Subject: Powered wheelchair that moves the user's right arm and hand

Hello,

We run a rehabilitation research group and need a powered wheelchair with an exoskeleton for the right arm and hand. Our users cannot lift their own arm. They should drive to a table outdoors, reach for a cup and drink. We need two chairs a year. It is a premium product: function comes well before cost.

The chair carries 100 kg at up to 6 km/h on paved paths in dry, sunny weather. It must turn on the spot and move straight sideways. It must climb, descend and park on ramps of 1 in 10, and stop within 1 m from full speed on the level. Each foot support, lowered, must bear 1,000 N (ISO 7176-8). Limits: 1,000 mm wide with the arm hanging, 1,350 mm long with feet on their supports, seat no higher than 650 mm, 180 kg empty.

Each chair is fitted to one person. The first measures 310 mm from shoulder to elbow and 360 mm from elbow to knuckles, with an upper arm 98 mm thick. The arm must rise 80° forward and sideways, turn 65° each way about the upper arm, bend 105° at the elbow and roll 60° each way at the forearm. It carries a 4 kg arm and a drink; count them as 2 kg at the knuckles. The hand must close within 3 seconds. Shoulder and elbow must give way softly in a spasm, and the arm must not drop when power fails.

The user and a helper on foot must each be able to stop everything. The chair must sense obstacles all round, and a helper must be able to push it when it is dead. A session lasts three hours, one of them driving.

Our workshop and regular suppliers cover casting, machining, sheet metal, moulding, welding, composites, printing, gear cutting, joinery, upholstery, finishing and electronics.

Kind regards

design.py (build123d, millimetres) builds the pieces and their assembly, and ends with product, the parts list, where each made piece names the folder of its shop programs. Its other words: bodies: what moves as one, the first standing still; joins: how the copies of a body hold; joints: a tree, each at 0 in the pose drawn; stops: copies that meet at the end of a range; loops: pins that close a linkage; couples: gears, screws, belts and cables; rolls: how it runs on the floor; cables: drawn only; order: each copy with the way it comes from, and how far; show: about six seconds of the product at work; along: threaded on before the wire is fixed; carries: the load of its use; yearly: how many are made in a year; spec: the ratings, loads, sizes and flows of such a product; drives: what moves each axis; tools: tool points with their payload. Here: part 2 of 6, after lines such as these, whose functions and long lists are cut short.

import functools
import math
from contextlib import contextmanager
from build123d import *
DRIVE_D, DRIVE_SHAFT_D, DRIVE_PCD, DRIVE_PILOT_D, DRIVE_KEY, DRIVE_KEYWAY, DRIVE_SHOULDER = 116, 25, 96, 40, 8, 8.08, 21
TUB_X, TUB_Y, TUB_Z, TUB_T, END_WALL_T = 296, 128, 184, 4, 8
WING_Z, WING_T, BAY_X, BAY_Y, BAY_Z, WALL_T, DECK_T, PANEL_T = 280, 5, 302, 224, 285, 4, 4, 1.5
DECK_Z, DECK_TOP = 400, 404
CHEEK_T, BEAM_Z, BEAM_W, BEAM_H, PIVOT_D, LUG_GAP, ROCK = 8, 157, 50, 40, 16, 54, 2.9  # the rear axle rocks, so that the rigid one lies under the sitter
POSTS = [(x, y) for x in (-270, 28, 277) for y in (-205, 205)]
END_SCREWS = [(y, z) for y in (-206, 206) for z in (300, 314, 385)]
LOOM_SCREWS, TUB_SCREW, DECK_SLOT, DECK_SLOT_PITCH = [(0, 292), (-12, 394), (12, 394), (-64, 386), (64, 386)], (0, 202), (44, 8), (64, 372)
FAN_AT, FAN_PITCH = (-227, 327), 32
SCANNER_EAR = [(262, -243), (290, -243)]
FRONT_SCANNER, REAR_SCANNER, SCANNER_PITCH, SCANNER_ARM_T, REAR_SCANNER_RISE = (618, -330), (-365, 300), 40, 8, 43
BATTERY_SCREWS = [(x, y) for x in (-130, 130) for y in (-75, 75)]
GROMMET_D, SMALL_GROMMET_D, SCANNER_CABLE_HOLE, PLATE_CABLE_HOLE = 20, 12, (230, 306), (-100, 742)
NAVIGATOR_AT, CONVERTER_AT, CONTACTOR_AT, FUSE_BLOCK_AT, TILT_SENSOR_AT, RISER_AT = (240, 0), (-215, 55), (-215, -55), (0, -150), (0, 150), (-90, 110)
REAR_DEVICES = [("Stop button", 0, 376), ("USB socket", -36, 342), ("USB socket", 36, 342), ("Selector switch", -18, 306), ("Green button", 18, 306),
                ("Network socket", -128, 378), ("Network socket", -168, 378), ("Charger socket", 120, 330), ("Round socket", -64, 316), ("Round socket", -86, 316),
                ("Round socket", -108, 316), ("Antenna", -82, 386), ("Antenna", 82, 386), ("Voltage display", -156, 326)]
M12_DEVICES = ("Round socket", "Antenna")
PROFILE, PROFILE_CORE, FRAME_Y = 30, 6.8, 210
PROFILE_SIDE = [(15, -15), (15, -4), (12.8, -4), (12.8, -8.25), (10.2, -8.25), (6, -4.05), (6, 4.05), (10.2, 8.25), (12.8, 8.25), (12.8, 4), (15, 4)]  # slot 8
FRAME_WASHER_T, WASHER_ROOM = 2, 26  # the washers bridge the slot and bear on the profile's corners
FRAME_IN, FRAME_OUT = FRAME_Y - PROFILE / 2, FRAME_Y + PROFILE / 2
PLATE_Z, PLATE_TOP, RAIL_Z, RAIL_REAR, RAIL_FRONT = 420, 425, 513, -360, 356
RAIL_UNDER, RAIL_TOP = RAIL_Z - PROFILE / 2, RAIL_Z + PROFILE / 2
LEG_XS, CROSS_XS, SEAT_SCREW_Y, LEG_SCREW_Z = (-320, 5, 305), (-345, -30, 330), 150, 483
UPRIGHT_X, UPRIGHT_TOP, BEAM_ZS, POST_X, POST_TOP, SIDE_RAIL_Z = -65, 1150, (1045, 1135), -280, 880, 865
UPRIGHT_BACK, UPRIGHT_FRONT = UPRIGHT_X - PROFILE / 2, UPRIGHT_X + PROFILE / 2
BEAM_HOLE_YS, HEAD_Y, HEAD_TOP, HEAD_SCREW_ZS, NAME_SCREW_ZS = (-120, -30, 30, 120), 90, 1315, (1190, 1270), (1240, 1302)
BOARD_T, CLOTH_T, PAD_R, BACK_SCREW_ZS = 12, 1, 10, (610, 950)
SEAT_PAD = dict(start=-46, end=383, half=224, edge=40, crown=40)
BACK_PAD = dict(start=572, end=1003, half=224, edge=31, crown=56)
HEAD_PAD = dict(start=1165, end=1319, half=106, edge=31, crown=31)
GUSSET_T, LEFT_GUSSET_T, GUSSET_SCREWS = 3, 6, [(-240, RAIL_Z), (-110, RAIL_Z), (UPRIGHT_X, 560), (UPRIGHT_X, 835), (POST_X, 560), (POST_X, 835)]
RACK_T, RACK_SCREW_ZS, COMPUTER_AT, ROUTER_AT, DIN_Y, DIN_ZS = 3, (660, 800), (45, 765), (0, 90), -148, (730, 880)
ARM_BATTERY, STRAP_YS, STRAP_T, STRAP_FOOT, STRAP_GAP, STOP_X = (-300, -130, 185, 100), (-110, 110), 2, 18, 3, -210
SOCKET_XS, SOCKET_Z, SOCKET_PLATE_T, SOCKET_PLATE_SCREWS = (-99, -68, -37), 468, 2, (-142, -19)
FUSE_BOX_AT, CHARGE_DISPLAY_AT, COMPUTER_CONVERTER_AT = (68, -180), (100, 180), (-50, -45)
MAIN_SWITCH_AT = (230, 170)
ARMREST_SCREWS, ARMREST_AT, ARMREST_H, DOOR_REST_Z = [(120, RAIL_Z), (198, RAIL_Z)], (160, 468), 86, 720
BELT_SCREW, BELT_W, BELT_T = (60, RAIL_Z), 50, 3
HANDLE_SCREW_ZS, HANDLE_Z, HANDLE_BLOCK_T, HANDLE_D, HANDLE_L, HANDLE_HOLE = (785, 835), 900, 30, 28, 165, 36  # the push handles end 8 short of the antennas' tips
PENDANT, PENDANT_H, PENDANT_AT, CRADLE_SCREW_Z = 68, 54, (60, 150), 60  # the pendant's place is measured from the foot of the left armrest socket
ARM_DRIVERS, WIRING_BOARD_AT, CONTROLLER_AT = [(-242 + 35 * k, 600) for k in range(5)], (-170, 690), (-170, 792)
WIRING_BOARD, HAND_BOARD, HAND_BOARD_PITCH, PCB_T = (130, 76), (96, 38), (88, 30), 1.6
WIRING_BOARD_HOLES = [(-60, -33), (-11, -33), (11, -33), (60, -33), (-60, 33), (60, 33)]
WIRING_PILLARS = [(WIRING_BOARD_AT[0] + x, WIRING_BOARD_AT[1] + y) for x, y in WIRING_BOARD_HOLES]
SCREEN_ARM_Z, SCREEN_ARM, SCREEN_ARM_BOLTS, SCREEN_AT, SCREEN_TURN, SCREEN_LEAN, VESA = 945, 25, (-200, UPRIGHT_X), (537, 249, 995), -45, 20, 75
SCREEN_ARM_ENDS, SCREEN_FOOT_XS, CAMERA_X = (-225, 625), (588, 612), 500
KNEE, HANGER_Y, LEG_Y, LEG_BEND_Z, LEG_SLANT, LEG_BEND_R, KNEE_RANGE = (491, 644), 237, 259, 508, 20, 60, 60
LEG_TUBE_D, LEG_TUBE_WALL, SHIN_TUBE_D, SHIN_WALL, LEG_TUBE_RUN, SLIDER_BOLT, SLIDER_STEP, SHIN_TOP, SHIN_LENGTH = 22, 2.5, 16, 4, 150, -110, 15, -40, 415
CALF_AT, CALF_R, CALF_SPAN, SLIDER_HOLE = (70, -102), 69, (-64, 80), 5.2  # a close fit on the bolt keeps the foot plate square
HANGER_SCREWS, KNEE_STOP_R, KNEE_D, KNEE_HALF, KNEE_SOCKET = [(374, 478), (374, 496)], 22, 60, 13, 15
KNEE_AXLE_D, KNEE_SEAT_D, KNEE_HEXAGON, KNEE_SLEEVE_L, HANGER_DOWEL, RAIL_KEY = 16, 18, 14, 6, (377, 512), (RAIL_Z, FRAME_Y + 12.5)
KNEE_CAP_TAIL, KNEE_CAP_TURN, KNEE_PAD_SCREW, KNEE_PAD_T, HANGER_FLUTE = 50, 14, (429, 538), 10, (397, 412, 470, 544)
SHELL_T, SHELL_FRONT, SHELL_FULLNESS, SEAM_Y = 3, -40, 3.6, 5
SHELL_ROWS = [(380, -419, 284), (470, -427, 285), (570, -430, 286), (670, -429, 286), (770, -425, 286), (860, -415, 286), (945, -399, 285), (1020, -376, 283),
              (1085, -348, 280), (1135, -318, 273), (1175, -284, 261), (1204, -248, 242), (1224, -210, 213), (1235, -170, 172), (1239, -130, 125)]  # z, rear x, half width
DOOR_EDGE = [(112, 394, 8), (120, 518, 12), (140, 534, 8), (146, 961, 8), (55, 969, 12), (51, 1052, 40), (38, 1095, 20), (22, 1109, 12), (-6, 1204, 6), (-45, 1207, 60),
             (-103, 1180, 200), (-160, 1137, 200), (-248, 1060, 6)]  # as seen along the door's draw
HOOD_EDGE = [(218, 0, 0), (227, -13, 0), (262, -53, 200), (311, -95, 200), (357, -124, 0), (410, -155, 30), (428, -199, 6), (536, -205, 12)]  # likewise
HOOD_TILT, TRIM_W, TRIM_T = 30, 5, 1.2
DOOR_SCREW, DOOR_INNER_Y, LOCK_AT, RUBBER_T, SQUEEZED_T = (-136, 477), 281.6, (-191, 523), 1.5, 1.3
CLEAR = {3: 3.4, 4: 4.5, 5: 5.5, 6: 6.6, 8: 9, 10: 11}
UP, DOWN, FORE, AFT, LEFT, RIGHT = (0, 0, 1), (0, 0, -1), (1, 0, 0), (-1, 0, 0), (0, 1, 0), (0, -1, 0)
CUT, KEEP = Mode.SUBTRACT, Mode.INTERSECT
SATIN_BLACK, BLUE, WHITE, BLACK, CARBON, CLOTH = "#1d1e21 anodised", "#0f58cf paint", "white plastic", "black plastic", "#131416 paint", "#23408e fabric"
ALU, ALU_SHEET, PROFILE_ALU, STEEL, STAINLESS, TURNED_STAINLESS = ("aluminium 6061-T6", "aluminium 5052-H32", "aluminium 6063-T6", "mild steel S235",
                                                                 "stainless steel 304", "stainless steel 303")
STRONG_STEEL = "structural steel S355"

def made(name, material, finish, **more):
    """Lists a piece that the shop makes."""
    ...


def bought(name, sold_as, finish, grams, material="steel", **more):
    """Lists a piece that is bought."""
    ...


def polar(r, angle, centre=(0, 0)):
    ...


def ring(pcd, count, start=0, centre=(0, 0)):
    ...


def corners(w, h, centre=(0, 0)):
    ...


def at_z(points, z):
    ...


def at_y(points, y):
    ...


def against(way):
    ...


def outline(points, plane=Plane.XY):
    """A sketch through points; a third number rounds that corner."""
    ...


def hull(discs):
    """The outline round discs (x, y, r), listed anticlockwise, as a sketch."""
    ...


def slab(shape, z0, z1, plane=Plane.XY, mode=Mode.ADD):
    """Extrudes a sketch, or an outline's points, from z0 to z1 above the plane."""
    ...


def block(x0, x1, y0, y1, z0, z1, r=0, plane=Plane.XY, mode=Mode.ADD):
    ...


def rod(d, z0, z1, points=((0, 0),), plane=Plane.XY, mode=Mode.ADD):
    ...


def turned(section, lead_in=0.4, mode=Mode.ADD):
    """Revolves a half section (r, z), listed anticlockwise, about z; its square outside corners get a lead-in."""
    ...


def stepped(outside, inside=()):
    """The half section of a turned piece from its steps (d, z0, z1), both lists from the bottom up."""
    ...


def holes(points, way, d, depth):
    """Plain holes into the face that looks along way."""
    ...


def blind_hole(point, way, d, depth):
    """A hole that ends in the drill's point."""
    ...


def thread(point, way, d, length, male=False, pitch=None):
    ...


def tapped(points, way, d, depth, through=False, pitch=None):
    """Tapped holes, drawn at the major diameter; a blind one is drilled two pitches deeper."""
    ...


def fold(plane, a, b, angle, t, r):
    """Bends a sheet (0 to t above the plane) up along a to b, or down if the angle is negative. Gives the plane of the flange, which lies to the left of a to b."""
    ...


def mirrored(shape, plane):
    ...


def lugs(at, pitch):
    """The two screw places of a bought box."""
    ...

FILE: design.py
def end_panel(devices):
    with BuildPart() as part:
        block(-BAY_Y + 0.3, BAY_Y - 0.3, BAY_Z + 0.5, DECK_TOP, 0, PANEL_T, 1)
        holes(at_z(END_SCREWS, PANEL_T), UP, CLEAR[4], PANEL_T)
        for name, y, z in devices:
            holes([(y, z, PANEL_T)], UP, 12.3 if name in M12_DEVICES else 22.3, PANEL_T)  # IEC 60947-5-1 panel hole
        if devices:
            holes(at_z(LOOM_SCREWS, PANEL_T), UP, CLEAR[4], PANEL_T)
        else:  # air outlet
            with Locations((0, 345, 0)), GridLocations(12, 1, 11, 1):
                Box(4, 60, 10, mode=CUT)
    return part.part


@made("Rear panel", STAINLESS, "polished stainless steel")
def make_rear_panel():
    return end_panel(REAR_DEVICES)


@made("Front panel", STAINLESS, "polished stainless steel")
def make_front_panel():
    return end_panel([])


@made("Deck", STEEL, "black paint")
def make_deck():
    with BuildPart() as part:
        block(-BAY_X + 0.3, BAY_X - 0.3, -BAY_Y + 0.3, BAY_Y - 0.3, 0, DECK_T, 6)
        holes(at_z(POSTS, DECK_T), UP, CLEAR[8], DECK_T)
        holes(at_z([RISER_AT], DECK_T), UP, GROMMET_D, DECK_T)
        with BuildSketch() as vents, GridLocations(*DECK_SLOT_PITCH, 8, 2):
            SlotOverall(*DECK_SLOT)
        slab(vents.sketch, 0, DECK_T, mode=CUT)
    return part.part


def spacer(d, length, screw, depth=0):
    """A round spacer, drilled through or tapped at both ends."""
    with BuildPart() as part:
        turned(stepped([(d, 0, length)], [] if depth else [(CLEAR[screw], 0, length)]))
        if depth:
            tapped([(0, 0, length)], UP, screw, depth)
            tapped([(0, 0, 0)], DOWN, screw, depth)
    return part.part


@made("Deck post", ALU, "aluminium")
def make_deck_post():
    return spacer(20, DECK_Z - BAY_Z, 8, 18)


@made("Seat spacer", ALU, "aluminium")
def make_seat_spacer():
    return spacer(16, PLATE_Z - DECK_TOP, 8)


def cheek(top):
    with BuildPart() as part:
        slab([(-50, -55, 25), (50, -55, 25), (50, top, 6), (-50, top, 6)], 0, CHEEK_T)
        holes([(0, 0, CHEEK_T)], UP, DRIVE_PILOT_D + 0.4, CHEEK_T)
        holes(at_z(ring(DRIVE_PCD, 4, 45), CHEEK_T), UP, CLEAR[8], CHEEK_T)
    return part.part


@made("Rear drive cheek", STEEL, "black paint")
def make_rear_drive_cheek():
    return cheek(54)


@made("Front drive cheek", STEEL, "black paint")
def make_front_drive_cheek():
    return cheek(135)


@made("Axle beam", STEEL, "black paint")
def make_axle_beam():
    with BuildPart() as part:
        block(-BEAM_W / 2, BEAM_W / 2, -BEAM_H / 2, BEAM_H / 2, -TUB_Y, TUB_Y, 6)
        block(3 - BEAM_W / 2, BEAM_W / 2 - 3, 3 - BEAM_H / 2, BEAM_H / 2 - 3, -TUB_Y, TUB_Y, 3, mode=CUT)
        holes([(BEAM_W / 2, 0, 0)], FORE, 22, BEAM_W)
    return part.part


@made("Axle bush", "phosphor bronze", "bronze")
def make_axle_bush():
    half = LUG_GAP / 2 - 0.3
    with BuildPart() as part:
        turned(stepped([(22.04, -half, half)], [(PIVOT_D, -half, half)]))
    return part.part


@made("Axle lug", STEEL, "black paint")
def make_axle_lug():
    with BuildPart() as part:
        slab([(-38, TUB_Z - BEAM_Z), (-18, -18, 14), (18, -18, 14), (38, TUB_Z - BEAM_Z)], 0, CHEEK_T)
        holes([(0, 0, CHEEK_T)], UP, PIVOT_D, CHEEK_T)
    return part.part


@bought("Axle pin", "shoulder screw ISO 7379 16 x 70, M12", "blackened steel", 160)
def make_axle_pin():
    with BuildPart() as part:
        turned(stepped([(12, -88, -69.8), (PIVOT_D - 0.04, -69.8, 0), (24, 0, 11)]))
        slab(ring(9.24, 6), 6, 11, mode=CUT)
        thread((0, 0, -69.8), UP, 12, 18.2, male=True)
    return part.part


def scanner_arm(points, ear, scanner):
    with BuildPart() as part:
        slab(points, 0, SCANNER_ARM_T)
        holes(at_z(ear, SCANNER_ARM_T), UP, CLEAR[6], SCANNER_ARM_T)
        holes(at_z(lugs(scanner, SCANNER_PITCH), SCANNER_ARM_T), UP, CLEAR[3], SCANNER_ARM_T)
    return part.part


@made("Front scanner arm", ALU, "aluminium")
def make_front_scanner_arm():
    return scanner_arm([(248, -229, 4), (248, -259, 10), (276, -345, 20), (590, -345, 6), (590, -357, 4), (646, -357, 4), (646, -303, 4), (590, -303, 4), (590, -313, 6),
                        (318, -313, 16), (304, -229, 4)], SCANNER_EAR, FRONT_SCANNER)


@made("Rear scanner arm", ALU, "aluminium")
def make_rear_scanner_arm():
    return scanner_arm([(-248, 229, 4), (-248, 259, 10), (-337, 327, 6), (-393, 327, 4), (-393, 273, 6), (-304, 229, 10)], [against(p) for p in SCANNER_EAR], REAR_SCANNER)


@made("Scanner spacer", ALU, "aluminium")
def make_scanner_spacer():
    return spacer(16, REAR_SCANNER_RISE, 6)


@made("Scanner hood", ALU_SHEET, "aluminium")
def make_scanner_hood():
    with BuildPart() as part:
        slab([(-30, -30), (-28, -30), (-28, -2, 2), (28, -2, 2), (28, -30), (30, -30), (30, 0, 4), (-30, 0, 4)], -29, 29, Plane.YZ)
        holes(at_z(lugs((0, 0), SCANNER_PITCH), 0), UP, CLEAR[3], 2)
        holes(at_y([(-18, -20), (18, -20)], 30), LEFT, CLEAR[4], 60)
    return part.part


@bought("Laser scanner", "laser scanner 270 degrees 10 m, 24 V 4 W, Ethernet", BLACK, 130, "PC")
def make_laser_scanner():
    with BuildPart() as part:  # hung upside down
        block(-25, 25, -25, 25, -36, 0, 3)
        turned([(0, -60), (19, -60), (22, -36), (0, -36)], 0)
        block(-25, 25, -25, 25, -76, -60, 3)
        tapped(at_z(lugs((0, 0), SCANNER_PITCH), 0), UP, 3, 6)
    return part.part


def lugged_box(length, width, height, pitch, screw=4, ribs=0):
    """A bought box on a foot of 2 mm that has a hole at each end."""
    with BuildPart() as part:
        block(-pitch / 2 - 1.5 * screw, pitch / 2 + 1.5 * screw, -width / 2, width / 2, 0, 2, 2)
        block(-length / 2, length / 2, -width / 2, width / 2, 2, height, 2)
        holes(at_z(lugs((0, 0), pitch), 2), UP, CLEAR[screw], 2)
        if ribs:
            with Locations((0, 0, height)), GridLocations(1, width / (ribs + 1), 1, ribs):
                Box(length - 12, width / (ribs + 1) / 2, 6, mode=CUT)
    return part.part


@bought("Wheel driver", "servo driver 48 V 15 A (30 A peak), CAN, brake output", "#2b4f8f paint", 380, "aluminium")
def make_wheel_driver():
    return lugged_box(116, 70, 34, 130, ribs=6)


@bought("Navigation computer", "fanless computer 12 V 45 W with radio and CAN", "dark grey paint", 1500, "aluminium")
def make_navigation_computer():
    return lugged_box(94, 190, 60, 108, ribs=12)


@bought("Base converter", "DC converter 48 V to 24, 12 and 5 V, 150 W", "aluminium", 400, "aluminium")
def make_base_converter():
    return lugged_box(56, 90, 38, 70, ribs=6)


@bought("Base contactor", "contactor 48 V 80 A with 60 A fuse", BLACK, 350, "PBT")
def make_base_contactor():
    return lugged_box(46, 60, 58, 60)


@bought("Base fuse block", "blade fuse block 58 V with two feeds and a minus bar of 100 A: four fuses of 15 A for the drivers, 15 A for the charger, 5 A for the converter", BLACK, 160, "PBT")
def make_base_fuse_block():
    return lugged_box(70, 44, 35, 84)


@bought("Tilt sensor", "inertial tilt sensor, two axes, 12 V 0.5 W, CAN", "black anodised", 60, "aluminium")
def make_tilt_sensor():
    return lugged_box(42, 36, 20, 56)


@bought("Base battery", "lithium iron phosphate battery 48 V 15 Ah with protection, thermistor and plug", "dark grey plastic", 9000, "ABS")
def make_base_battery():
    with BuildPart() as part:
        block(-150, 150, -95, 95, 0, 150, 8)
        rod(16, 150, 158, [(-125, -30), (-125, 30)])
        tapped(at_z(BATTERY_SCREWS, 0), DOWN, 6, 12)
    return part.part


@bought("Fan", "fan 40 mm 12 V 1 W", BLACK, 20, "PBT")
def make_fan():
    with BuildPart() as part:
        block(-20, 20, -20, 20, -10, 0, 3)
        rod(36, -10, 0, mode=CUT)
        rod(18, -10, -1)
        with Locations((0, 0, -6)), PolarLocations(13, 7):
            Box(12, 5, 1, rotation=(35, 0, 0))
        tapped(at_z(corners(FAN_PITCH, FAN_PITCH), 0), UP, 3, 10, True)
    return part.part


@bought("Fan guard", "fan guard 40 mm", BLACK, 4, "ABS")
def make_fan_guard():
    with BuildPart() as part:
        block(-22, 22, -22, 22, 0, 3, 5)
        for r in (4, 9, 14):
            turned(stepped([(2 * r + 6, 0, 3)], [(2 * r, 0, 3)]), 0, CUT)
        for turn in (45, 135):
            block(-18, 18, -1, 1, 0, 3, plane=Plane.XY.rotated((0, 0, turn)))
        holes(at_z(corners(FAN_PITCH, FAN_PITCH), 3), UP, CLEAR[3], 3)
    return part.part


def panel_device(head, barrel=22, depth=30, square=None, mouth=None, studs=0, tab=None):
    """A part for a round panel hole: its head's half section, and a threaded barrel behind z = 0."""
    with BuildPart() as part:
        turned([(0, -depth), (barrel / 2, -depth), (barrel / 2, 0), *head, (0, head[-1][1])], 0)
        if square:
            block(-square[0] / 2, square[0] / 2, -square[1] / 2, square[1] / 2, 0, square[2], 2)
        if studs:  # the screw heads on its flange: two at the ends, or four in the corners
            heads = corners(square[0] - 8, square[1] - 8) if studs == 4 else upright_lugs((0, 0), square[1] - 8)
            rod(5.5, square[2], square[2] + 2, heads)
            holes(at_z(heads, square[2] + 2), UP, 2.2, 1.2)
        if tab:
            slab(hull([(0, 0, tab[0]), (tab[1], 0, 4)]), *tab[2:])
        if mouth:
            block(-mouth[0] / 2, mouth[0] / 2, -mouth[1] / 2, mouth[1] / 2, head[-1][1] - mouth[2], head[-1][1] + 10, min(mouth[:2]) / 3, mode=CUT)
        thread((0, 0, 0), UP, barrel, depth, male=True, pitch=1)
    return part.part


@bought("Stop button", "emergency stop button 22 mm, three NC contacts 10 A", "red plastic", 45, "PA6")
def make_stop_button():
    return panel_device([(14, 0), (14, 8), (10, 8), (10, 15), (17, 17), (17, 24), (12, 28)], depth=36)


@bought("Green button", "lit push button 22 mm 24 V", "green plastic", 25, "PA6")
def make_green_button():
    return panel_device([(9, 10)], square=(24, 24, 8))


@bought("Selector switch", "selector switch 22 mm, off and on", "dark green plastic", 30, "PA6")
def make_selector_switch():
    return panel_device([(9, 8), (4, 20)], square=(24, 24, 8))


@bought("USB socket", "sealed USB panel socket", BLACK, 20, "PA6")
def make_usb_socket():
    return panel_device([(18, 0), (18, 4), (14, 4), (14, 10)], mouth=(13, 6, 8), tab=(8, 20, 0, 3))


@bought("Network socket", "RJ45 panel socket with cap", "light grey plastic", 25, "PA6")
def make_network_socket():
    return panel_device([(13, 5), (13, 16)], square=(36, 36, 5), studs=4, tab=(9, 16, 13, 16))


@bought("Charger socket", "charger panel socket 48 V 10 A with flap", "stainless steel", 60)
def make_charger_socket():
    return panel_device([(11, 2)], square=(48, 44, 3), studs=4)


@bought("Round socket", "M12 power socket, 4 poles", "nickel", 15, "brass")
def make_round_socket():
    return panel_device([(8, 0), (8, 3), (6, 3), (6, 12)], 12, 14, mouth=(8, 8, 8))


@bought("Antenna", "rod antenna 2.4 GHz with bulkhead socket", BLACK, 30, "TPU")
def make_antenna():
    return panel_device([(8, 0), (8, 6), (6.5, 6), (6.5, 45), (5, 55), (4.5, 130), (3, 195)], 12, 12)


@bought("Voltage display", "panel voltmeter 48 V, two digits", BLACK, 25, "ABS")
def make_voltage_display():
    return panel_device([(11, 4)], square=(46, 34, 5), mouth=(30, 22, 1))


@bought("Charge socket", "XLR charge socket 10 A", "nickel", 30, "zinc")
def make_charge_socket():
    return panel_device([(12, 3), (12, 5)], square=(26, 31, 3), mouth=(16, 16, 12))


@bought("Power socket", "locking power socket 20 A", "#274b9a plastic", 25, "PA6")
def make_power_socket():
    return panel_device([(13, 0), (13, 5)], mouth=(16, 16, 12))


@bought("Signal socket", "locking panel socket, 6 poles", BLACK, 25, "PA6")
def make_signal_socket():
    return panel_device([(11, 3), (11, 7)], square=(24, 56, 3), mouth=(12, 12, 4), studs=2)


# ================================================================ frame of slotted profile, 30 x 30
PROFILE_OUTLINE = [polar(math.hypot(x, y), math.degrees(math.atan2(y, x)) + turn) for turn in (0, 90, 180, 270) for x, y in PROFILE_SIDE]


def profile(z0, z1, across_x=(), across_y=(), ends=(UP, DOWN)):
    """A length of profile along z, with cross holes (z, screw) and its core tapped M8 at the ends."""
    with BuildPart() as part:
        slab(PROFILE_OUTLINE, z0, z1)
        rod(PROFILE_CORE, z0, z1, mode=CUT)
        for z, screw in across_x:
            holes([(PROFILE / 2, 0, z)], FORE, CLEAR[screw], PROFILE)
        for z, screw in across_y:
            holes([(0, PROFILE / 2, z)], LEFT, CLEAR[screw], PROFILE)
        for way in ends:
            tapped([(0, 0, z1 if way == UP else z0)], way, 8, 20, True)
    return part.part


@made("Seat rail", PROFILE_ALU, "aluminium")
def make_seat_rail():
    return profile(RAIL_REAR, RAIL_FRONT, [(x, 8) for x in CROSS_XS], [(x, 8) for x in (*LEG_XS, UPRIGHT_X, POST_X)], [UP])


@made("Cross rail", PROFILE_ALU, "aluminium")
def make_cross_rail():
    return profile(-FRAME_IN, FRAME_IN, across_y=[(-SEAT_SCREW_Y, 6), (SEAT_SCREW_Y, 6)])


@made("Seat leg", PROFILE_ALU, "aluminium")
def make_seat_leg():
    return profile(0, RAIL_UNDER - PLATE_TOP)


@made("Upright", PROFILE_ALU, "aluminium")
def make_upright():
    return profile(RAIL_TOP, UPRIGHT_TOP, [(SIDE_RAIL_Z, 8), *[(z, 6) for z in BACK_SCREW_ZS]], [(z, 8) for z in BEAM_ZS], [DOWN])


@made("Rear post", PROFILE_ALU, "aluminium")
def make_rear_post():
    return profile(RAIL_TOP, POST_TOP, [(SIDE_RAIL_Z, 8), (DOOR_REST_Z, 5), *[(z, 8) for z in HANDLE_SCREW_ZS]], ends=[DOWN])


@made("Side rail", PROFILE_ALU, "aluminium")
def make_side_rail():
    return profile(POST_X + PROFILE / 2, UPRIGHT_BACK)


@made("Handle block", ALU, SATIN_BLACK)
def make_handle_block():
    face = POST_X - PROFILE / 2
    with BuildPart() as part:  # it carries a push handle above the rear post
        block(face - HANDLE_BLOCK_T, face, -PROFILE / 2, PROFILE / 2, HANDLE_SCREW_ZS[0] - 15, HANDLE_Z + 18, 3)
        holes([(face, 0, SIDE_RAIL_Z)], FORE, WASHER_ROOM, 8)  # room for the side rail's screw
        tapped([(face, 0, z) for z in HANDLE_SCREW_ZS], FORE, 8, 20)
        tapped([(face - HANDLE_BLOCK_T, 0, HANDLE_Z)], AFT, 12, 18)
    return part.part


@bought("Push handle", "straight push handle 28 x 165 with rubber grip and M12 stud, nylon patch", "black rubber", 200, "aluminium")
def make_push_handle():
    with BuildPart() as part:  # it unscrews, so that the shell door can be drawn off
        turned([(0, -16), (6, -16), (6, 0), (HANDLE_D / 2, 0), (HANDLE_D / 2, HANDLE_L - 4), (HANDLE_D / 2 - 4, HANDLE_L), (0, HANDLE_L)], 0)
        thread((0, 0, 0), UP, 12, 16, male=True)
    return part.part


@made("Shoulder beam", PROFILE_ALU, "aluminium")
def make_shoulder_beam():
    return profile(-FRAME_IN, FRAME_IN, [(y, 6) for y in BEAM_HOLE_YS], [(-HEAD_Y, 8), (HEAD_Y, 8)])


@made("Head post", PROFILE_ALU, "aluminium")
def make_head_post():
    return profile(UPRIGHT_TOP, HEAD_TOP, [(z, 6) for z in HEAD_SCREW_ZS], ends=[DOWN])


LEGS = [(x, y) for x in LEG_XS for y in (-FRAME_Y, FRAME_Y)]
STRAP_SCREWS = [(x, y) for y in STRAP_YS for x in (ARM_BATTERY[0] - STRAP_FOOT, ARM_BATTERY[1] + STRAP_FOOT)]
SOCKET_FEET = [(x, y) for y in (-FRAME_Y + 6, FRAME_Y - 6) for x in SOCKET_PLATE_SCREWS]
STOP_SCREWS = [p for y in (-FRAME_Y + 6, FRAME_Y - 6) for p in lugs((STOP_X, y), 50)]
SEAT_SCREWS = [(x, y) for x in CROSS_XS[1:] for y in (-SEAT_SCREW_Y, SEAT_SCREW_Y)]
SEAT_BOXES = [("Fuse box", FUSE_BOX_AT, 46), ("Charge display", CHARGE_DISPLAY_AT, 96), ("Computer converter", COMPUTER_CONVERTER_AT, 104), ("Main switch", MAIN_SWITCH_AT, 68)]


@made("Seat plate", ALU, SATIN_BLACK)
def make_seat_plate():
    t = PLATE_TOP - PLATE_Z
    with BuildPart() as part:
        block(-342, 322, -FRAME_OUT, FRAME_OUT, 0, t, 5)
        holes(at_z(POSTS + LEGS, t), UP, CLEAR[8], t)
        holes(at_z([RISER_AT, *SEAT_SCREWS[:2]], t), UP, GROMMET_D, t)
        with BuildSketch() as slots, Locations((150, 0)), GridLocations(60, 45, 5, 6):
            SlotOverall(42, 20)
        extrude(slots.sketch, t, mode=CUT)
        tapped(at_z(STRAP_SCREWS + STOP_SCREWS + SOCKET_FEET, t), UP, 5, t, True)
        tapped(at_z([p for _, at, pitch in SEAT_BOXES for p in lugs(at, pitch)], t), UP, 4, t, True)
    return part.part


@bought("Arm battery", "lithium-ion battery 25.9 V 45.5 Ah 1180 Wh with protection and thermistor", "#1478d2 plastic", 6800, "PVC")
def make_arm_battery():
    x0, x1, half, height = ARM_BATTERY
    with BuildPart() as part:
        block(x0, x1, 0, height, -half, half, 8, Plane.XZ)
    return part.part


@made("Battery strap", ALU_SHEET, SATIN_BLACK)
def make_battery_strap():
    x0, x1, top, t, reach = ARM_BATTERY[0] - 0.2, ARM_BATTERY[1] + 0.2, ARM_BATTERY[3] + STRAP_GAP, STRAP_T, STRAP_FOOT + 8
    with BuildPart() as part:
        slab([(x0 - reach, 0), (x0, 0, 2 * t), (x0, top, t), (x1, top, t), (x1, 0, 2 * t), (x1 + reach, 0), (x1 + reach, t), (x1 + t, t, t), (x1 + t, top + t, 2 * t),
              (x0 - t, top + t, 2 * t), (x0 - t, t, t), (x0 - reach, t)], -15, 15, Plane.XZ)
        holes([(x, 0, t) for x, _ in STRAP_SCREWS[:2]], UP, CLEAR[5], t)
    return part.part


@bought("Battery pad", "self-adhesive foam rubber strip 30 x 4", "black rubber", 4, "foam rubber EPDM")
def make_battery_pad():
    with BuildPart() as part:  # squeezed under the strap
        block(ARM_BATTERY[0] + 10, ARM_BATTERY[1] - 10, -15, 15, ARM_BATTERY[3], ARM_BATTERY[3] + STRAP_GAP + 1)
    return part.part


@made("Battery stop", ALU_SHEET, SATIN_BLACK)
def make_battery_stop():
    t, y = STRAP_T, ARM_BATTERY[2] + 0.2
    with BuildPart() as part:
        slab([(y, 40), (y, 0, 2 * t), (y + 30, 0), (y + 30, t), (y + t, t, t), (y + t, 40)], -35, 35, Plane.YZ)
        holes([(x - STOP_X, y, t) for x, y in STOP_SCREWS[2:]], UP, CLEAR[5], t)
    return part.part


@made("Socket plate", STAINLESS, "stainless steel")
def make_socket_plate():
    t, y, top = SOCKET_PLATE_T, -FRAME_OUT, RAIL_UNDER - 1
    with BuildPart() as part:
        slab([(y, top), (y, PLATE_TOP, 2 * t), (y + 30, PLATE_TOP), (y + 30, PLATE_TOP + t), (y + t, PLATE_TOP + t, t), (y + t, top)], -150, -12, Plane.YZ)
        holes([(x, y, SOCKET_Z) for x in SOCKET_XS], RIGHT, 22.3, t)
        holes(at_y([DOOR_SCREW], y), RIGHT, CLEAR[6], t)
        holes(at_z(SOCKET_FEET[:2], PLATE_TOP + t), UP, CLEAR[5], t)
    return part.part


@made("Stop panel", STAINLESS, "stainless steel")
def make_stop_panel():
    return mirrored(make_socket_plate(), Plane.XZ)


@bought("Fuse box", "blade fuse box with two feeds: 20 A for the drives, 20 A for the power socket, 10 A for the computer, 5 A for the arm converter; 15 A for the charge socket", "light grey plastic", 90, "PA6")
def make_fuse_box():
    return lugged_box(32, 60, 64, 46)


@bought("Computer converter", "DC converter 18 to 36 V in, 19 V 8 A", "black anodised", 280, "aluminium")
def make_computer_converter():
    return lugged_box(90, 50, 24, 104, ribs=5)


@bought("Main switch", "battery isolator 48 V 63 A in its case, off and on", BLACK, 130, "PA6")
def make_main_switch():
    with BuildPart() as part:  # under the seat, its knob to the left and one with the case
        add(lugged_box(54, 50, 58, 68))
        rod(40, -31, -25, [(0, 32)], Plane.XZ)
        block(-5, 5, 12, 52, -47, -31, 3, Plane.XZ)
    return part.part


@bought("Charge display", "battery charge display 25.9 V with shunt of 100 A, counting both ways, 1 mA at rest", BLACK, 120, "ABS")
def make_charge_display():
    with BuildPart() as part:
        add(lugged_box(82, 50, 60, 96))
        block(-26, 26, 24, 25, 22, 48, mode=CUT)
    return part.part


@made("Armrest plate", STEEL, "black paint")
def make_armrest_plate():
    with BuildPart() as part:
        block(104, 213, RAIL_UNDER, RAIL_TOP - 1, 0, 5, 3)
        holes(at_z(ARMREST_SCREWS, 5), UP, CLEAR[6], 5)
    return part.part


@made("Armrest socket", STEEL, "black paint")
def make_armrest_socket():
    with BuildPart() as part:
        block(-15, 15, -15, 15, 0, ARMREST_H, 4)
        block(-13, 13, -13, 13, 0, ARMREST_H, 2, mode=CUT)
        holes([(15, 0, CRADLE_SCREW_Z)], FORE, CLEAR[4], 2)
    return part.part


@made("Pendant cradle", "PA12", BLACK)
def make_pendant_cradle():
    (x, floor), half = PENDANT_AT, PENDANT / 2 + 0.5
    with BuildPart() as part:  # it stands in an armrest socket, and holds the stop under the sitter's free forearm
        block(-12.7, 12.7, -12.7, 12.7, 26, ARMREST_H, 3)
        slab([(-15, ARMREST_H), (15, ARMREST_H), (15, ARMREST_H + 8, 10), (x + 20, floor - 4), (x - 30, floor - 4), (-15, ARMREST_H + 16, 10)], -12.7, 12.7, Plane.XZ)
        block(x - half - 3, x + half + 3, -half - 3, half + 3, floor - 5, floor + 24, 9)
        block(x - half, x + half, -half, half, floor, floor + 24, 6, mode=CUT)
        block(x - half - 3, x - half, -11, 11, floor + 8, floor + 24, mode=CUT)
        rod(8, floor - 5, floor, [(x, -24), (x, 24)], mode=CUT)
        holes([(12.7, 0, CRADLE_SCREW_Z)], FORE, 3.2, 18)
    return part.part


@bought("Stop pendant", "hand-held box for one 22 mm button, with gland, coiled lead of 3 m and plug", "dark grey plastic", 260, "PC")
def make_stop_pendant():
    half = PENDANT / 2
    with BuildPart() as part:  # a helper lifts it out and takes it along
        block(-half, half, -half, half, 0, PENDANT_H, 6)
        rod(19, -half - 16, -half, [(0, 22)], Plane.YZ)
        tapped([(0, 0, PENDANT_H)], UP, 22, 38, True, 1)
    return part.part


def gusset(top, t):
    with BuildPart() as part:
        block(POST_X - PROFILE / 2, UPRIGHT_X + 11, RAIL_UNDER, top, 0, t, 6)
        holes(at_z(GUSSET_SCREWS, t), UP, CLEAR[6], t)
    return part.part


def upright_lugs(at, pitch):
    return [(at[0], at[1] - pitch / 2), (at[0], at[1] + pitch / 2)]


@made("Controller plate", ALU, "aluminium")
def make_controller_plate():
    with BuildPart() as part:
        add(gusset(POST_TOP, GUSSET_T))
        tapped(at_z([*[p for at in ARM_DRIVERS for p in upright_lugs(at, 66)], *WIRING_PILLARS, *lugs(CONTROLLER_AT, 132)], GUSSET_T), UP, 3, GUSSET_T, True)
        holes(at_z([PLATE_CABLE_HOLE], GUSSET_T), UP, GROMMET_D, GUSSET_T)
    return part.part


@made("Left gusset", ALU, "aluminium")
def make_left_gusset():
    with BuildPart() as part:
        add(gusset(SCREEN_ARM_Z + 18, LEFT_GUSSET_T))
        block(-245, -100, 570, 820, 0, LEFT_GUSSET_T, 25, mode=CUT)
        holes([(x, SCREEN_ARM_Z, LEFT_GUSSET_T) for x in SCREEN_ARM_BOLTS], UP, CLEAR[6], LEFT_GUSSET_T)
    return part.part


COMPUTER_SCREWS = corners(220, 320, COMPUTER_AT)
DIN_SCREWS = [(DIN_Y + dy, z) for z in DIN_ZS for dy in (-25, 25)]


@made("Computer rack", ALU, SATIN_BLACK)
def make_computer_rack():
    with BuildPart() as part:
        block(-190, 190, 560, 970, 0, RACK_T, 8)
        for z in RACK_SCREW_ZS:
            block(-FRAME_OUT + 1, FRAME_OUT - 1, z - 18, z + 18, 0, RACK_T, 5)
        block(-40, 130, 640, 890, 0, RACK_T, 25, mode=CUT)
        holes([(y, z, RACK_T) for y in (-FRAME_Y, FRAME_Y) for z in RACK_SCREW_ZS], UP, CLEAR[6], RACK_T)
        holes(at_z(COMPUTER_SCREWS, RACK_T), UP, CLEAR[5], RACK_T)
        holes(at_z(DIN_SCREWS, RACK_T), UP, CLEAR[4], RACK_T)
    return part.part


@bought("Main computer", "backpack computer 19 V 150 W with its own battery 91 Wh", BLACK, 3600, "ABS")
def make_main_computer():
    shape = [(-145, -150), (-110, -204), (110, -204), (145, -150), (145, 160), (115, 204), (-115, 204), (-145, 160)]
    with BuildPart() as part:
        loft([outline(shape), outline(shape, Plane.XY.offset(36)), outline([(0.85 * x, 0.92 * y) for x, y in shape], Plane.XY.offset(54))], ruled=True)
        with Locations((-75, 120, 54), (75, 120, 54)), GridLocations(1, 12, 1, 6):
            Box(56, 6, 4, mode=CUT)
        tapped(at_z(corners(220, 320), 0), DOWN, 5, 9)
        tapped(at_z(upright_lugs(ROUTER_AT, 150), 54), UP, 4, 8)
    return part.part


@bought("Router", "router with USB hub 12 V 6 W", "dark grey plastic", 250, "ABS")
def make_router():
    return lugged_box(136, 60, 32, 150)


@bought("Mounting rail", "top hat rail EN 60715 35 x 7.5, 80 long", "zinc steel", 28)
def make_mounting_rail():
    with BuildPart() as part:
        slab([(-17.5, 6.5), (-13.5, 6.5), (-13.5, 0), (13.5, 0), (13.5, 6.5), (17.5, 6.5), (17.5, 7.5), (12.5, 7.5), (12.5, 1), (-12.5, 1), (-12.5, 7.5), (-17.5, 7.5)], -40, 40, Plane.YZ)
        holes(at_z(lugs((0, 0), 50), 1), UP, CLEAR[4], 1)
    return part.part


def rail_device(width, height, depth):
    """A device that clips on a top hat rail."""
    with BuildPart() as part:
        slab([(-height / 2, 4), (height / 2, 4), (height / 2, 0.7 * depth), (0.3 * height, 0.7 * depth), (0.3 * height, depth), (-0.3 * height, depth),
              (-0.3 * height, 0.7 * depth), (-height / 2, 0.7 * depth)], -width / 2, width / 2, Plane.YZ)
        block(-width, width, -17.5, 17.5, 6.5, 7.5, mode=CUT)
        block(-width, width, -16, 16, 0, 6.5, mode=CUT)
    return part.part


@bought("Safety relay", "safety relay 20 to 30 V DC, two channels, clip for top hat rail", "yellow plastic", 190, "PA6")
def make_safety_relay():
    return rail_device(22.5, 99, 112)


@bought("Arm contactor", "contactor 32 A DC, two poles, coil 20 to 30 V, clip for top hat rail", "light grey plastic", 350, "PA6")
def make_arm_contactor():
    return rail_device(45, 80, 90)


@bought("Arm converter", "DC converter 18 to 36 V in, 6 V 3 A and 12 V 3 A with terminals, clip for top hat rail", "grey plastic", 260, "PA6")
def make_arm_converter():
    return rail_device(70, 90, 58)


@bought("Arm driver", "servo driver 10 to 50 V 8 A (15 A peak), CAN, brake output", "#b5232a paint", 60, "aluminium")
def make_arm_driver():
    return lugged_box(55, 32, 20, 66, 3)


@bought("Arm controller", "real-time controller 12 V 8 W with encoder inputs, CAN and USB", "light grey paint", 350, "aluminium")
def make_arm_controller():
    return lugged_box(120, 80, 26, 132, 3, 6)


def circuit_board(size, points, d):
    with BuildPart() as part:
        block(-size[0] / 2, size[0] / 2, -size[1] / 2, size[1] / 2, 0, PCB_T)
        holes(at_z(points, PCB_T), UP, d, PCB_T)
    return part.part


@made("Wiring board", "FR4", "green")
def make_wiring_board():
    return circuit_board(WIRING_BOARD, WIRING_BOARD_HOLES, 3.2)


@made("Hand driver board", "FR4", "green")
def make_hand_driver_board():
    return circuit_board(HAND_BOARD, corners(*HAND_BOARD_PITCH), 2.7)


# ================================================================ upholstery: board, foam and cover; x runs along the pad, z out of it
def pad_section(start, end, half, edge, crown, grow=0):
    top = [((start + end) / 2 - 15, crown + grow, 500)] if crown > edge else []
    r = PAD_R + 1 + grow
    return [(start - grow, -2 * PAD_R, r), (end + grow, -2 * PAD_R, r), (end + grow, edge + grow, r), *top, (start - grow, edge + grow, r)]


def pad_body(pad, grow=0, floor=0):
    with BuildPart() as part:
        slab(pad_section(**pad, grow=grow), -pad["half"] - grow, pad["half"] + grow, Plane.XZ)
        sides = part.faces().filter_by(Axis.Y)
        fillet(sides.edges(), PAD_R + grow)
        split(bisect_by=Plane.XY.offset(floor))
    return part.part

def pad_board(pad, screws, reliefs):
    with BuildPart() as part:
        block(pad["start"], pad["end"], -pad["half"], pad["half"], 0, BOARD_T, PAD_R)
        holes(at_z(screws, BOARD_T), UP, 7.5, BOARD_T)
        holes(at_z(screws, BOARD_T), UP, 19.5, 1.5)
        for x, y in reliefs:  # notches for the frame's screws
            slab(hull([(x, y, WASHER_ROOM / 2), (x, 1.2 * y, WASHER_ROOM / 2)]), 0, BOARD_T, mode=CUT)
    return part.part


def pad_cover(pad):
    with BuildPart() as part:
        add(pad_body(pad, CLOTH_T, 0.5))
        add(pad_body(pad, 0, -1), mode=CUT)
    return part.part


@made("Seat board", "plywood", "black paint")
def make_seat_board():
    return pad_board(SEAT_PAD, SEAT_SCREWS, LEGS[2:])


@made("Seat foam", "foam", "grey foam")
def make_seat_foam():
    return pad_body(SEAT_PAD, floor=BOARD_T)


@made("Seat cover", "fabric", CLOTH)
def make_seat_cover():
    return pad_cover(SEAT_PAD)


@bought("Lap belt", "lap belt 50 mm with push-button buckle and two steel end plates for M6", "dark grey fabric", 300, "fabric")
def make_lap_belt():
    x, y, t, low, top = BELT_SCREW[0], FRAME_OUT, BELT_T, RAIL_UNDER + 2, RAIL_TOP + SEAT_PAD["edge"] + CLOTH_T
    with BuildPart() as part:  # drawn buckled across the empty seat
        slab([(-y - t, low), (-y, low), (-y, top, 10), (y, top, 10), (y, low), (y + t, low), (y + t, top + t, 12), (-y - t, top + t, 12)], x - BELT_W / 2, x + BELT_W / 2, Plane.YZ)
        block(x - 30, x + 30, -40, 40, top, top + 15, 4)
        holes([(x, y + t, RAIL_Z)], LEFT, CLEAR[6], 2 * (y + t))
    return part.part


@made("Back board", "plywood", "black paint")
def make_back_board():
    return pad_board(BACK_PAD, [(z, y) for z in BACK_SCREW_ZS for y in (-FRAME_Y, FRAME_Y)], [(SIDE_RAIL_Z, -FRAME_Y), (SIDE_RAIL_Z, FRAME_Y)])


@made("Back foam", "foam", "grey foam")
def make_back_foam():
    return pad_body(BACK_PAD, floor=BOARD_T)


@made("Back cover", "fabric", CLOTH)
def make_back_cover():
    return pad_cover(BACK_PAD)


@made("Head board", "plywood", "black paint")
def make_head_board():
    return pad_board(HEAD_PAD, [(z, y) for z in HEAD_SCREW_ZS for y in (-HEAD_Y, HEAD_Y)], [])


@made("Head foam", "foam", "grey foam")
def make_head_foam():
    return pad_body(HEAD_PAD, floor=BOARD_T)


@made("Head cover", "fabric", "black fabric")
def make_head_cover():
    return pad_cover(HEAD_PAD)


NAME_SCREWS = [(y, z) for y in (-HEAD_Y, HEAD_Y) for z in NAME_SCREW_ZS]


@made("Head rest plate", ALU, SATIN_BLACK)
def make_head_rest_plate():
    with BuildPart() as part:
        block(-HEAD_Y - PROFILE / 2, HEAD_Y + PROFILE / 2, HEAD_SCREW_ZS[0] - 12, HEAD_TOP, 0, RACK_T, 6)
        holes(at_z(NAME_SCREWS, RACK_T), UP, CLEAR[6], RACK_T)
        holes([(y, z, RACK_T) for y in (-HEAD_Y, HEAD_Y) for z in HEAD_SCREW_ZS], UP, CLEAR[6], RACK_T)
    return part.part


# ================================================================ screen and face camera
SCREEN_ARM_Y, SCREEN_ARM_TOP = FRAME_OUT + LEFT_GUSSET_T + SCREEN_ARM / 2, SCREEN_ARM_Z + SCREEN_ARM / 2
SCREEN_BASE = Pos(*SCREEN_AT[:2], SCREEN_ARM_TOP) * Rot(0, 0, SCREEN_TURN)
SCREEN = SCREEN_BASE * Pos(0, 0, SCREEN_AT[2] - SCREEN_ARM_TOP) * Rot(90 - SCREEN_LEAN, 0, 0)
SCREEN_SIZE = (280, 184, 22)
VESA_SCREWS = corners(VESA, VESA, (0, SCREEN_SIZE[1] / 2))


@made("Screen arm", ALU, SATIN_BLACK)
def make_screen_arm():
    half = SCREEN_ARM / 2
    with BuildPart() as part:
        block(-half, half, -half, half, *SCREEN_ARM_ENDS, 3)
        block(2.5 - half, half - 2.5, 2.5 - half, half - 2.5, *SCREEN_ARM_ENDS, 0.5, mode=CUT)
        holes([(half, 0, x) for x in SCREEN_ARM_BOLTS], FORE, CLEAR[6], SCREEN_ARM)
        holes([(0, half, x) for x in (*SCREEN_FOOT_XS, CAMERA_X)], LEFT, CLEAR[5], SCREEN_ARM)
        holes([(half, 0, x) for x in SCREEN_ARM_BOLTS], FORE, 12, half)  # the screws' heads pass the outer wall
        holes([(0, -half, x) for x in (*SCREEN_FOOT_XS, CAMERA_X)], RIGHT, 12, half)
    return part.part


@bought("Tube plug", "ribbed plug for square tube 25 x 2.5", "black rubber", 3, "rubber TPE")
def make_tube_plug():
    half = SCREEN_ARM / 2
    with BuildPart() as part:
        block(-half, half, -half, half, 0, 2.5, 3)
        block(2.45 - half, half - 2.45, 2.45 - half, half - 2.45, -7, 0, 1)
    return part.part


@made("Screen bracket", ALU_SHEET, "aluminium")
def make_screen_bracket():
    t, r, bend, lean = 3, 4, 90 + SCREEN_LEAN, math.radians(SCREEN_LEAN)
    rise = SCREEN_AT[2] - SCREEN_ARM_TOP
    heel = SCREEN_SIZE[2] / math.cos(lean) - rise * math.tan(lean)  # where the screen's back meets the arm's top
    setback = (r + t) * math.tan(math.radians(bend / 2))
    with BuildPart() as part:
        slab([(-50, heel + setback), (70, heel + setback), (70, 62, 10), (-50, 62, 10)], 0, t)
        flange = fold(Plane.XY, (50, heel + setback), (-50, heel + setback), bend, t, r)
        slab([(0, 0), (100, 0), (100, 165, 10), (0, 165, 10)], 0, t, flange)
        back = SCREEN_BASE.inverse() * SCREEN
        holes([(back * Pos(x, y, -SCREEN_SIZE[2])).position for x, y in VESA_SCREWS], Plane(back).z_dir, CLEAR[4], t)  # VESA 75
        holes([(SCREEN_BASE.inverse() * Pos(x, SCREEN_ARM_Y, SCREEN_ARM_TOP + t)).position for x in SCREEN_FOOT_XS], UP, CLEAR[5], t)
    return part.part


@bought("Screen", "monitor 12 inch 12 V 8 W, HDMI", "#23252d plastic", 850, "ABS")
def make_screen():
    width, height, depth = SCREEN_SIZE
    with BuildPart() as part:
        block(-width / 2, width / 2, 0, height, -depth, 0, 6)
        block(16 - width / 2, width / 2 - 16, 20, height - 16, -2, 0, mode=CUT)
        tapped(at_z(VESA_SCREWS, -depth), DOWN, 4, 8)
    return part.part


@bought("Face camera", "USB camera 5 V 1 W in its case", WHITE, 50, "ABS")
def make_face_camera():
    with BuildPart() as part:
        block(-12, 12, -10, 10, 0, 26, 3)
        block(-22, 22, 26, 72, -10, 14, 4, Plane.XZ)
        rod(16, 14, 26, [(0, 52)], Plane.XZ)
        rod(11, 24, 26, [(0, 52)], Plane.XZ, CUT)
        rod(3, 12, 14, corners(28, 28, (0, 52))[1:3], Plane.XZ, CUT)
        tapped([(0, 0, 0)], DOWN, 5, 12)
    return part.part


# ================================================================ leg supports; x forward, y up, z outward on the right side
@made("Right hanger block", ALU, SATIN_BLACK)
def make_right_hanger_block():
    heel = LEG_XS[-1] + PROFILE / 2  # it lies in the corner between rail and leg, which takes the foot's moment
    with BuildPart() as part:
        slab([(heel, 468), (RAIL_FRONT + 30, 468), (RAIL_FRONT + 30, RAIL_TOP), (RAIL_FRONT, RAIL_TOP), (RAIL_FRONT, RAIL_UNDER), (heel, RAIL_UNDER)], FRAME_IN, HANGER_Y)
        rod(11, FRAME_IN, HANGER_Y, [(RAIL_FRONT - 5.5, RAIL_UNDER)], mode=CUT)
        holes([(RAIL_FRONT + 30, RAIL_Z, FRAME_Y)], FORE, CLEAR[8], 30)
        tapped(at_z(HANGER_SCREWS, HANGER_Y), UP, 8, 18)
        blind_hole((*HANGER_DOWEL, HANGER_Y), UP, 7.98, 10)
        blind_hole((RAIL_FRONT, *RAIL_KEY), AFT, 7.98, 10)  # a dowel keys the block to the rail's slot
    return part.part


@made("Left hanger block", ALU, SATIN_BLACK)
def make_left_hanger_block():
    return mirrored(make_right_hanger_block(), Plane.XY)


@made("Right hanger", ALU, "black paint")
def make_right_hanger():
    x, y = KNEE
    with BuildPart() as part:
        slab([(362, 462, 6), (437, 462, 12), (437, 585, 30), (x - 20, y - 44, 10), (x + 44, y - 44, 42), (x + 44, y + 46, 44), (425, y + 46, 70), (376, 585, 100), (376, 530, 20),
              (362, 515, 10)], HANGER_Y, HANGER_Y + 24)
        slab([(x - 34, y + 34, 33), (x - 34, y - 90), (x + 80, y - 90), (x + 80, y + 34)], HANGER_Y + 8, HANGER_Y + 24, mode=CUT)
        with BuildSketch() as track:  # the stop pin's track
            SlotArc(Edge.make_three_point_arc(*[polar(KNEE_STOP_R, 90 + KNEE_RANGE * k / 2, KNEE) for k in range(3)]), 6.1)
        slab(track.sketch, HANGER_Y + 3, HANGER_Y + 8, mode=CUT)
        block(*HANGER_FLUTE, HANGER_Y + 21, HANGER_Y + 24, 6, mode=CUT)
        holes(at_z([KNEE_PAD_SCREW], HANGER_Y + 24), UP, CLEAR[4], 24)
        holes(at_z(HANGER_SCREWS, HANGER_Y + 24), UP, CLEAR[8], 24)
        holes(at_z(HANGER_SCREWS, HANGER_Y + 24), UP, 15, 9)
        holes([(x, y, HANGER_Y + 8)], UP, KNEE_SEAT_D, 8)
        blind_hole((*HANGER_DOWEL, HANGER_Y), DOWN, 8, 12)
        blind_hole((*polar(-KNEE_CAP_TAIL, KNEE_CAP_TURN, KNEE), HANGER_Y + 24), UP, 8, 7)
    return part.part


@made("Left hanger", ALU, "black paint")
def make_left_hanger():
    return mirrored(make_right_hanger(), Plane.XY)


@made("Right knee pad", "PA12", BLACK)
def make_right_knee_pad():
    x, y = KNEE
    with BuildPart() as part:  # it sits on the axle's head and keeps it from the knee
        slab([(390, 531, 4), (436, 531, 4), (436, 590, 30), (x - 20, y - 36, 10), (x + 30, y - 36, 30), (x + 30, y + 51, 44), (422, y + 51, 72), (371, 586, 10), (371, 574, 3), (390, 574, 3)],
             HANGER_Y - KNEE_PAD_T, HANGER_Y)
        fillet(part.edges().group_by(Axis.Z)[0], 2.5)
        holes([(x, y, HANGER_Y)], UP, 32.4, 3.5)
        holes(at_z([KNEE_PAD_SCREW], HANGER_Y), UP, 3.2, KNEE_PAD_T)
    return part.part


@made("Left knee pad", "PA12", BLACK)
def make_left_knee_pad():
    return mirrored(make_right_knee_pad(), Plane.XY)


@made("Knee block", STEEL, "black paint")
def make_knee_block():
    with BuildPart() as part:
        turned(stepped([(KNEE_D, -KNEE_HALF, KNEE_HALF)], [(KNEE_AXLE_D, -KNEE_HALF, KNEE_HALF)]))
        blind_hole((0, -KNEE_D / 2, 0), RIGHT, LEG_TUBE_D + 0.2, KNEE_SOCKET)
        holes([(0, KNEE_STOP_R, KNEE_HALF)], UP, 5.98, 2 * KNEE_HALF)
    return part.part


@made("Knee axle", "steel C45", "blackened steel")
def make_knee_axle():
    back, end = HANGER_Y - LEG_Y, KNEE_HALF + KNEE_SLEEVE_L - 1
    with BuildPart() as part:
        turned(stepped([(32, back - 3, back), (KNEE_SEAT_D + 0.05, back, back + 7.7), (KNEE_AXLE_D - 0.06, back + 7.7, end)]))
        with BuildSketch() as flats:  # they keep the sleeve, and so the screw, from turning with the leg
            Circle(KNEE_AXLE_D)
            RegularPolygon(KNEE_HEXAGON / 2 - 0.04, 6, major_radius=False, mode=CUT)
        slab(flats.sketch, KNEE_HALF - 0.5, end, mode=CUT)
        tapped([(0, 0, end)], UP, 10, 25)
    return part.part


@made("Knee sleeve", "steel C45", "blackened steel")
def make_knee_sleeve():
    end = KNEE_HALF + KNEE_SLEEVE_L
    with BuildPart() as part:  # it takes the screw's force past the cap
        turned(stepped([(22, KNEE_HALF, KNEE_HALF + 3.3), (25, KNEE_HALF + 3.3, end)]))
        slab(ring(2 * KNEE_HEXAGON / math.sqrt(3), 6), KNEE_HALF, end, mode=CUT)
    return part.part


@made("Knee cap", "PA12", "black paint")
def make_knee_cap():
    with BuildPart() as part:
        loft([hull([(0, 0, r), (-KNEE_CAP_TAIL, 0, r - 16)]).moved(Pos(0, 0, z)) for r, z in ((43, 0), (42, 5), (37, 11), (27, 15))])
        rod(14, -11, 0, [(-KNEE_CAP_TAIL, 0)])  # a foot and a peg in the hanger
        rod(7.7, -16, -11, [(-KNEE_CAP_TAIL, 0)])
        rod(22.5, 0, 15, mode=CUT)
        rod(25.5, 3, 15, mode=CUT)
    return part.part


SLANT = Pos(0, LEG_BEND_Z - KNEE[1]) * Rot(0, 0, LEG_SLANT)  # from the knee to the slanted part of the leg tube


@made("Leg tube", STRONG_STEEL, "black paint")
def make_leg_tube():
    with BuildPart() as part:
        with BuildLine() as path:
            FilletPolyline((0, KNEE_SOCKET - KNEE_D / 2), tuple(SLANT.position)[:2], tuple((SLANT * Pos(0, -LEG_TUBE_RUN)).position)[:2], radius=LEG_BEND_R)
        with BuildSketch(Plane.XZ.offset(KNEE_D / 2 - KNEE_SOCKET)):
            Circle(LEG_TUBE_D / 2)
            Circle(LEG_TUBE_D / 2 - LEG_TUBE_WALL, mode=CUT)
        sweep(path=path.line)
        holes([(SLANT * Pos(0, SLIDER_BOLT, LEG_TUBE_D / 2)).position], UP, SLIDER_HOLE, LEG_TUBE_D)
    return part.part


@made("Shin tube", "alloy steel 42CrMo4", "black paint")
def make_shin_tube():
    with BuildPart() as part:
        turned(stepped([(SHIN_TUBE_D, 14 - SHIN_LENGTH, SHIN_TOP)], [(SHIN_TUBE_D - 2 * SHIN_WALL, 14 - SHIN_LENGTH, SHIN_TOP)]), 0)
        holes([(0, SHIN_TUBE_D / 2, SLIDER_BOLT + k * SLIDER_STEP) for k in (-1, 0, 1)], LEFT, SLIDER_HOLE, SHIN_TUBE_D)  # they set the leg's length
        holes([(SHIN_TUBE_D / 2, 0, 28 - SHIN_LENGTH)], FORE, CLEAR[5], SHIN_TUBE_D)
    return part.part


@made("Right calf rest", "PA12", BLACK)
def make_right_calf_rest():
    along = Plane.XZ.rotated((0, 0, 180))  # z runs up the tube, y outward, x backward
    with BuildPart() as part:
        rod(32, -LEG_TUBE_RUN, -14, plane=along)
        block(-18, 22, -135, -95, -16, 16, 5)
        slab([(20, -92, 4), (44, -96, 8), (46, -146, 5), (34, -146, 3), (20, -130)], -10, 10)
        slab(hull([(-10, -118, 17), (-84, -128, 26)]), -15, -3)
        rod(40, -38, 2, [(-84, -128)])
        ribs = [(CALF_R + r, z + 28 * k) for k in range(6) for r, z in ((5, -172), (12, -171), (12, -167), (5, -166))]
        rim = Plane(along.location * Pos(*CALF_AT) * Rot(0, 0, CALF_SPAN[0]) * Plane.XZ.location)
        revolve(outline([(CALF_R - 5, -186), (CALF_R + 5, -186), *ribs, (CALF_R + 5, -12), (CALF_R - 5, -12)], rim), Axis(rim.origin, rim.y_dir), CALF_SPAN[1] - CALF_SPAN[0])
        for k in range(1, 6):  # upright ribs cross the level ones
            turn = Rot(0, 0, CALF_SPAN[0] + k * (CALF_SPAN[1] - CALF_SPAN[0]) / 6)
            block(CALF_R + 4, CALF_R + 10, -1.5, 1.5, -180, -18, plane=Plane(along.location * Pos(*CALF_AT) * turn))
        holes(at_z(ring(28, 12, 0, (-84, -128)), 2), UP, 4, 3)
        rod(LEG_TUBE_D + 0.3, -LEG_TUBE_RUN, 0, plane=along, mode=CUT)
        holes([(0, SLIDER_BOLT, 16)], UP, SLIDER_HOLE, 32)
    return part.part


@made("Left calf rest", "PA12", BLACK)
def make_left_calf_rest():
    return mirrored(make_right_calf_rest(), Plane.XY)


@made("Foot knuckle", ALU, SATIN_BLACK)
def make_foot_knuckle():
    with BuildPart() as part:  # x is the foot plate's hinge
        slab([(-13, -13, 12.9), (44, -13, 2), (44, 13, 2), (-13, 13, 2)], -14, 14, Plane.YZ)
        holes([(14, 0, 0)], FORE, 8.1, 28)
        holes([(14, 28, 0)], FORE, CLEAR[5], 28)
        blind_hole((0, 44, 0), LEFT, SHIN_TUBE_D + 0.1, 30)
    return part.part


@made("Foot plate", ALU, SATIN_BLACK)
def make_foot_plate():
    with BuildPart() as part:
        slab([(-34, -13), (34, -13), (68, 70, 60), (66, 238, 32), (-66, 238, 32), (-68, 70, 60)], -25, -13)
        slab([(-40, 52, 8), (40, 52, 8), (60, 92, 20), (59, 231, 26), (-59, 231, 26), (-60, 92, 20)], -16, -13, mode=CUT)
        for x in (-36, 0, 36):
            block(x - 19 + 4, x + 19 - 4, 90, 222, -25, -20, 6, mode=CUT)
        for x in (-28, 14):
            block(x, x + 14, -13, 13, -13, 11, 2)
        holes([(28, 0, 0)], FORE, 8.2, 56)
    return part.part


DOOR_DRAW = Plane((0, 0, 0), x_dir=(1, -1, 0), z_dir=(-1, -1, 0))
HOOD_DRAW = Plane.XY.rotated((0, -HOOD_TILT, 0))


def shell_section(z, rear, half, front):
    points = []
    for k in range(-9, 10):
        c, s = math.cos(k * math.pi / 18), math.sin(k * math.pi / 18)
        reach = (abs(c) ** SHELL_FULLNESS + abs(s) ** SHELL_FULLNESS) ** (-1 / SHELL_FULLNESS)
        points.append(Vector(front + (rear - front) * c * reach, half * s * reach, z))
    return Wire([Edge.make_spline(points, parameters=list(range(len(points)))), Edge.make_line(points[-1], points[0])])


@functools.cache
def skin(wall=0):
    """The shell's outer body, or with a wall the room inside it."""
    sections = []
    for k, (z, rear, half) in enumerate(SHELL_ROWS):
        below, above = SHELL_ROWS[max(k - 1, 0)], SHELL_ROWS[min(k + 1, len(SHELL_ROWS) - 1)]
        slope = math.atan2(above[1] - below[1], above[0] - below[0])
        lean = math.atan2(below[2] - above[2], above[0] - below[0])
        sections.append(shell_section(z - wall * math.sin(slope), rear + wall * math.cos(slope), half - wall * (1 - math.sin(slope) * math.sin(lean)) / math.cos(lean), SHELL_FRONT))
    return Solid.make_loft(sections)


def door_seat(at, wall=0):
    """The plane that touches the right door at a place (y, z): outside, or with a wall inside."""
    point, way = min(skin(wall).find_intersection_points(Axis((0, *at), AFT)), key=lambda hit: hit[0].X)
    return Plane(point, x_dir=Vector(UP).cross(way), z_dir=way)


def door_outline():
    seam = [((rear + SEAM_Y) / math.sqrt(2), z) for z, rear, _ in SHELL_ROWS[7:0:-1]]
    return [*DOOR_EDGE, *seam, ((SHELL_ROWS[0][1] + SEAM_Y) / math.sqrt(2), DOOR_EDGE[0][1])]


def hood_outline():
    return HOOD_EDGE + [(x, -y, r) for x, y, r in HOOD_EDGE[:0:-1]]


def shell_panel(points, draw):
    with BuildPart() as part:
        add(skin())
        slab(points, draw.z_dir.Z * 1100, 1500, draw, KEEP)
        add(skin(SHELL_T), mode=CUT)
    return part.part


@made("Right shell door", "ABS", CARBON)
def make_right_shell_door():
    with BuildPart() as part:
        add(shell_panel(door_outline(), DOOR_DRAW))
        holes(at_y([DOOR_SCREW], -DOOR_INNER_Y - 6), RIGHT, 8, 10)
        holes([(-300, -FRAME_Y, HANDLE_Z)], FORE, HANDLE_HOLE, 150)  # the push handle's way out
        rod(8, -7, 3, plane=door_seat(LOCK_AT), mode=CUT)
    return part.part


@made("Left shell door", "ABS", CARBON)
def make_left_shell_door():
    return mirrored(make_right_shell_door(), Plane.XZ)


EDGE_TRIM = "self-adhesive rubber edge trim, 1.2 thick, by the metre"


@bought("Right door trim", EDGE_TRIM, "black rubber", 25, "rubber EPDM")
def make_right_door_trim():
    rim = outline(door_outline())
    with BuildPart() as part:  # only its outer lip is drawn
        add(skin(-TRIM_T))
        slab(rim - Face(rim.face().outer_wire().offset_2d(-TRIM_W)), 0, 1500, DOOR_DRAW, KEEP)
        add(skin(), mode=CUT)
    return part.part


@bought("Left door trim", EDGE_TRIM, "black rubber", 25, "rubber EPDM")
def make_left_door_trim():
    return mirrored(make_right_door_trim(), Plane.XZ)


@made("Shell hood", "ABS", CARBON)
def make_shell_hood():
    return shell_panel(hood_outline(), HOOD_DRAW)


@made("Door spacer", ALU, "aluminium")
def make_door_spacer():
    return spacer(18, DOOR_INNER_Y - FRAME_OUT - SQUEEZED_T, 6, 14)
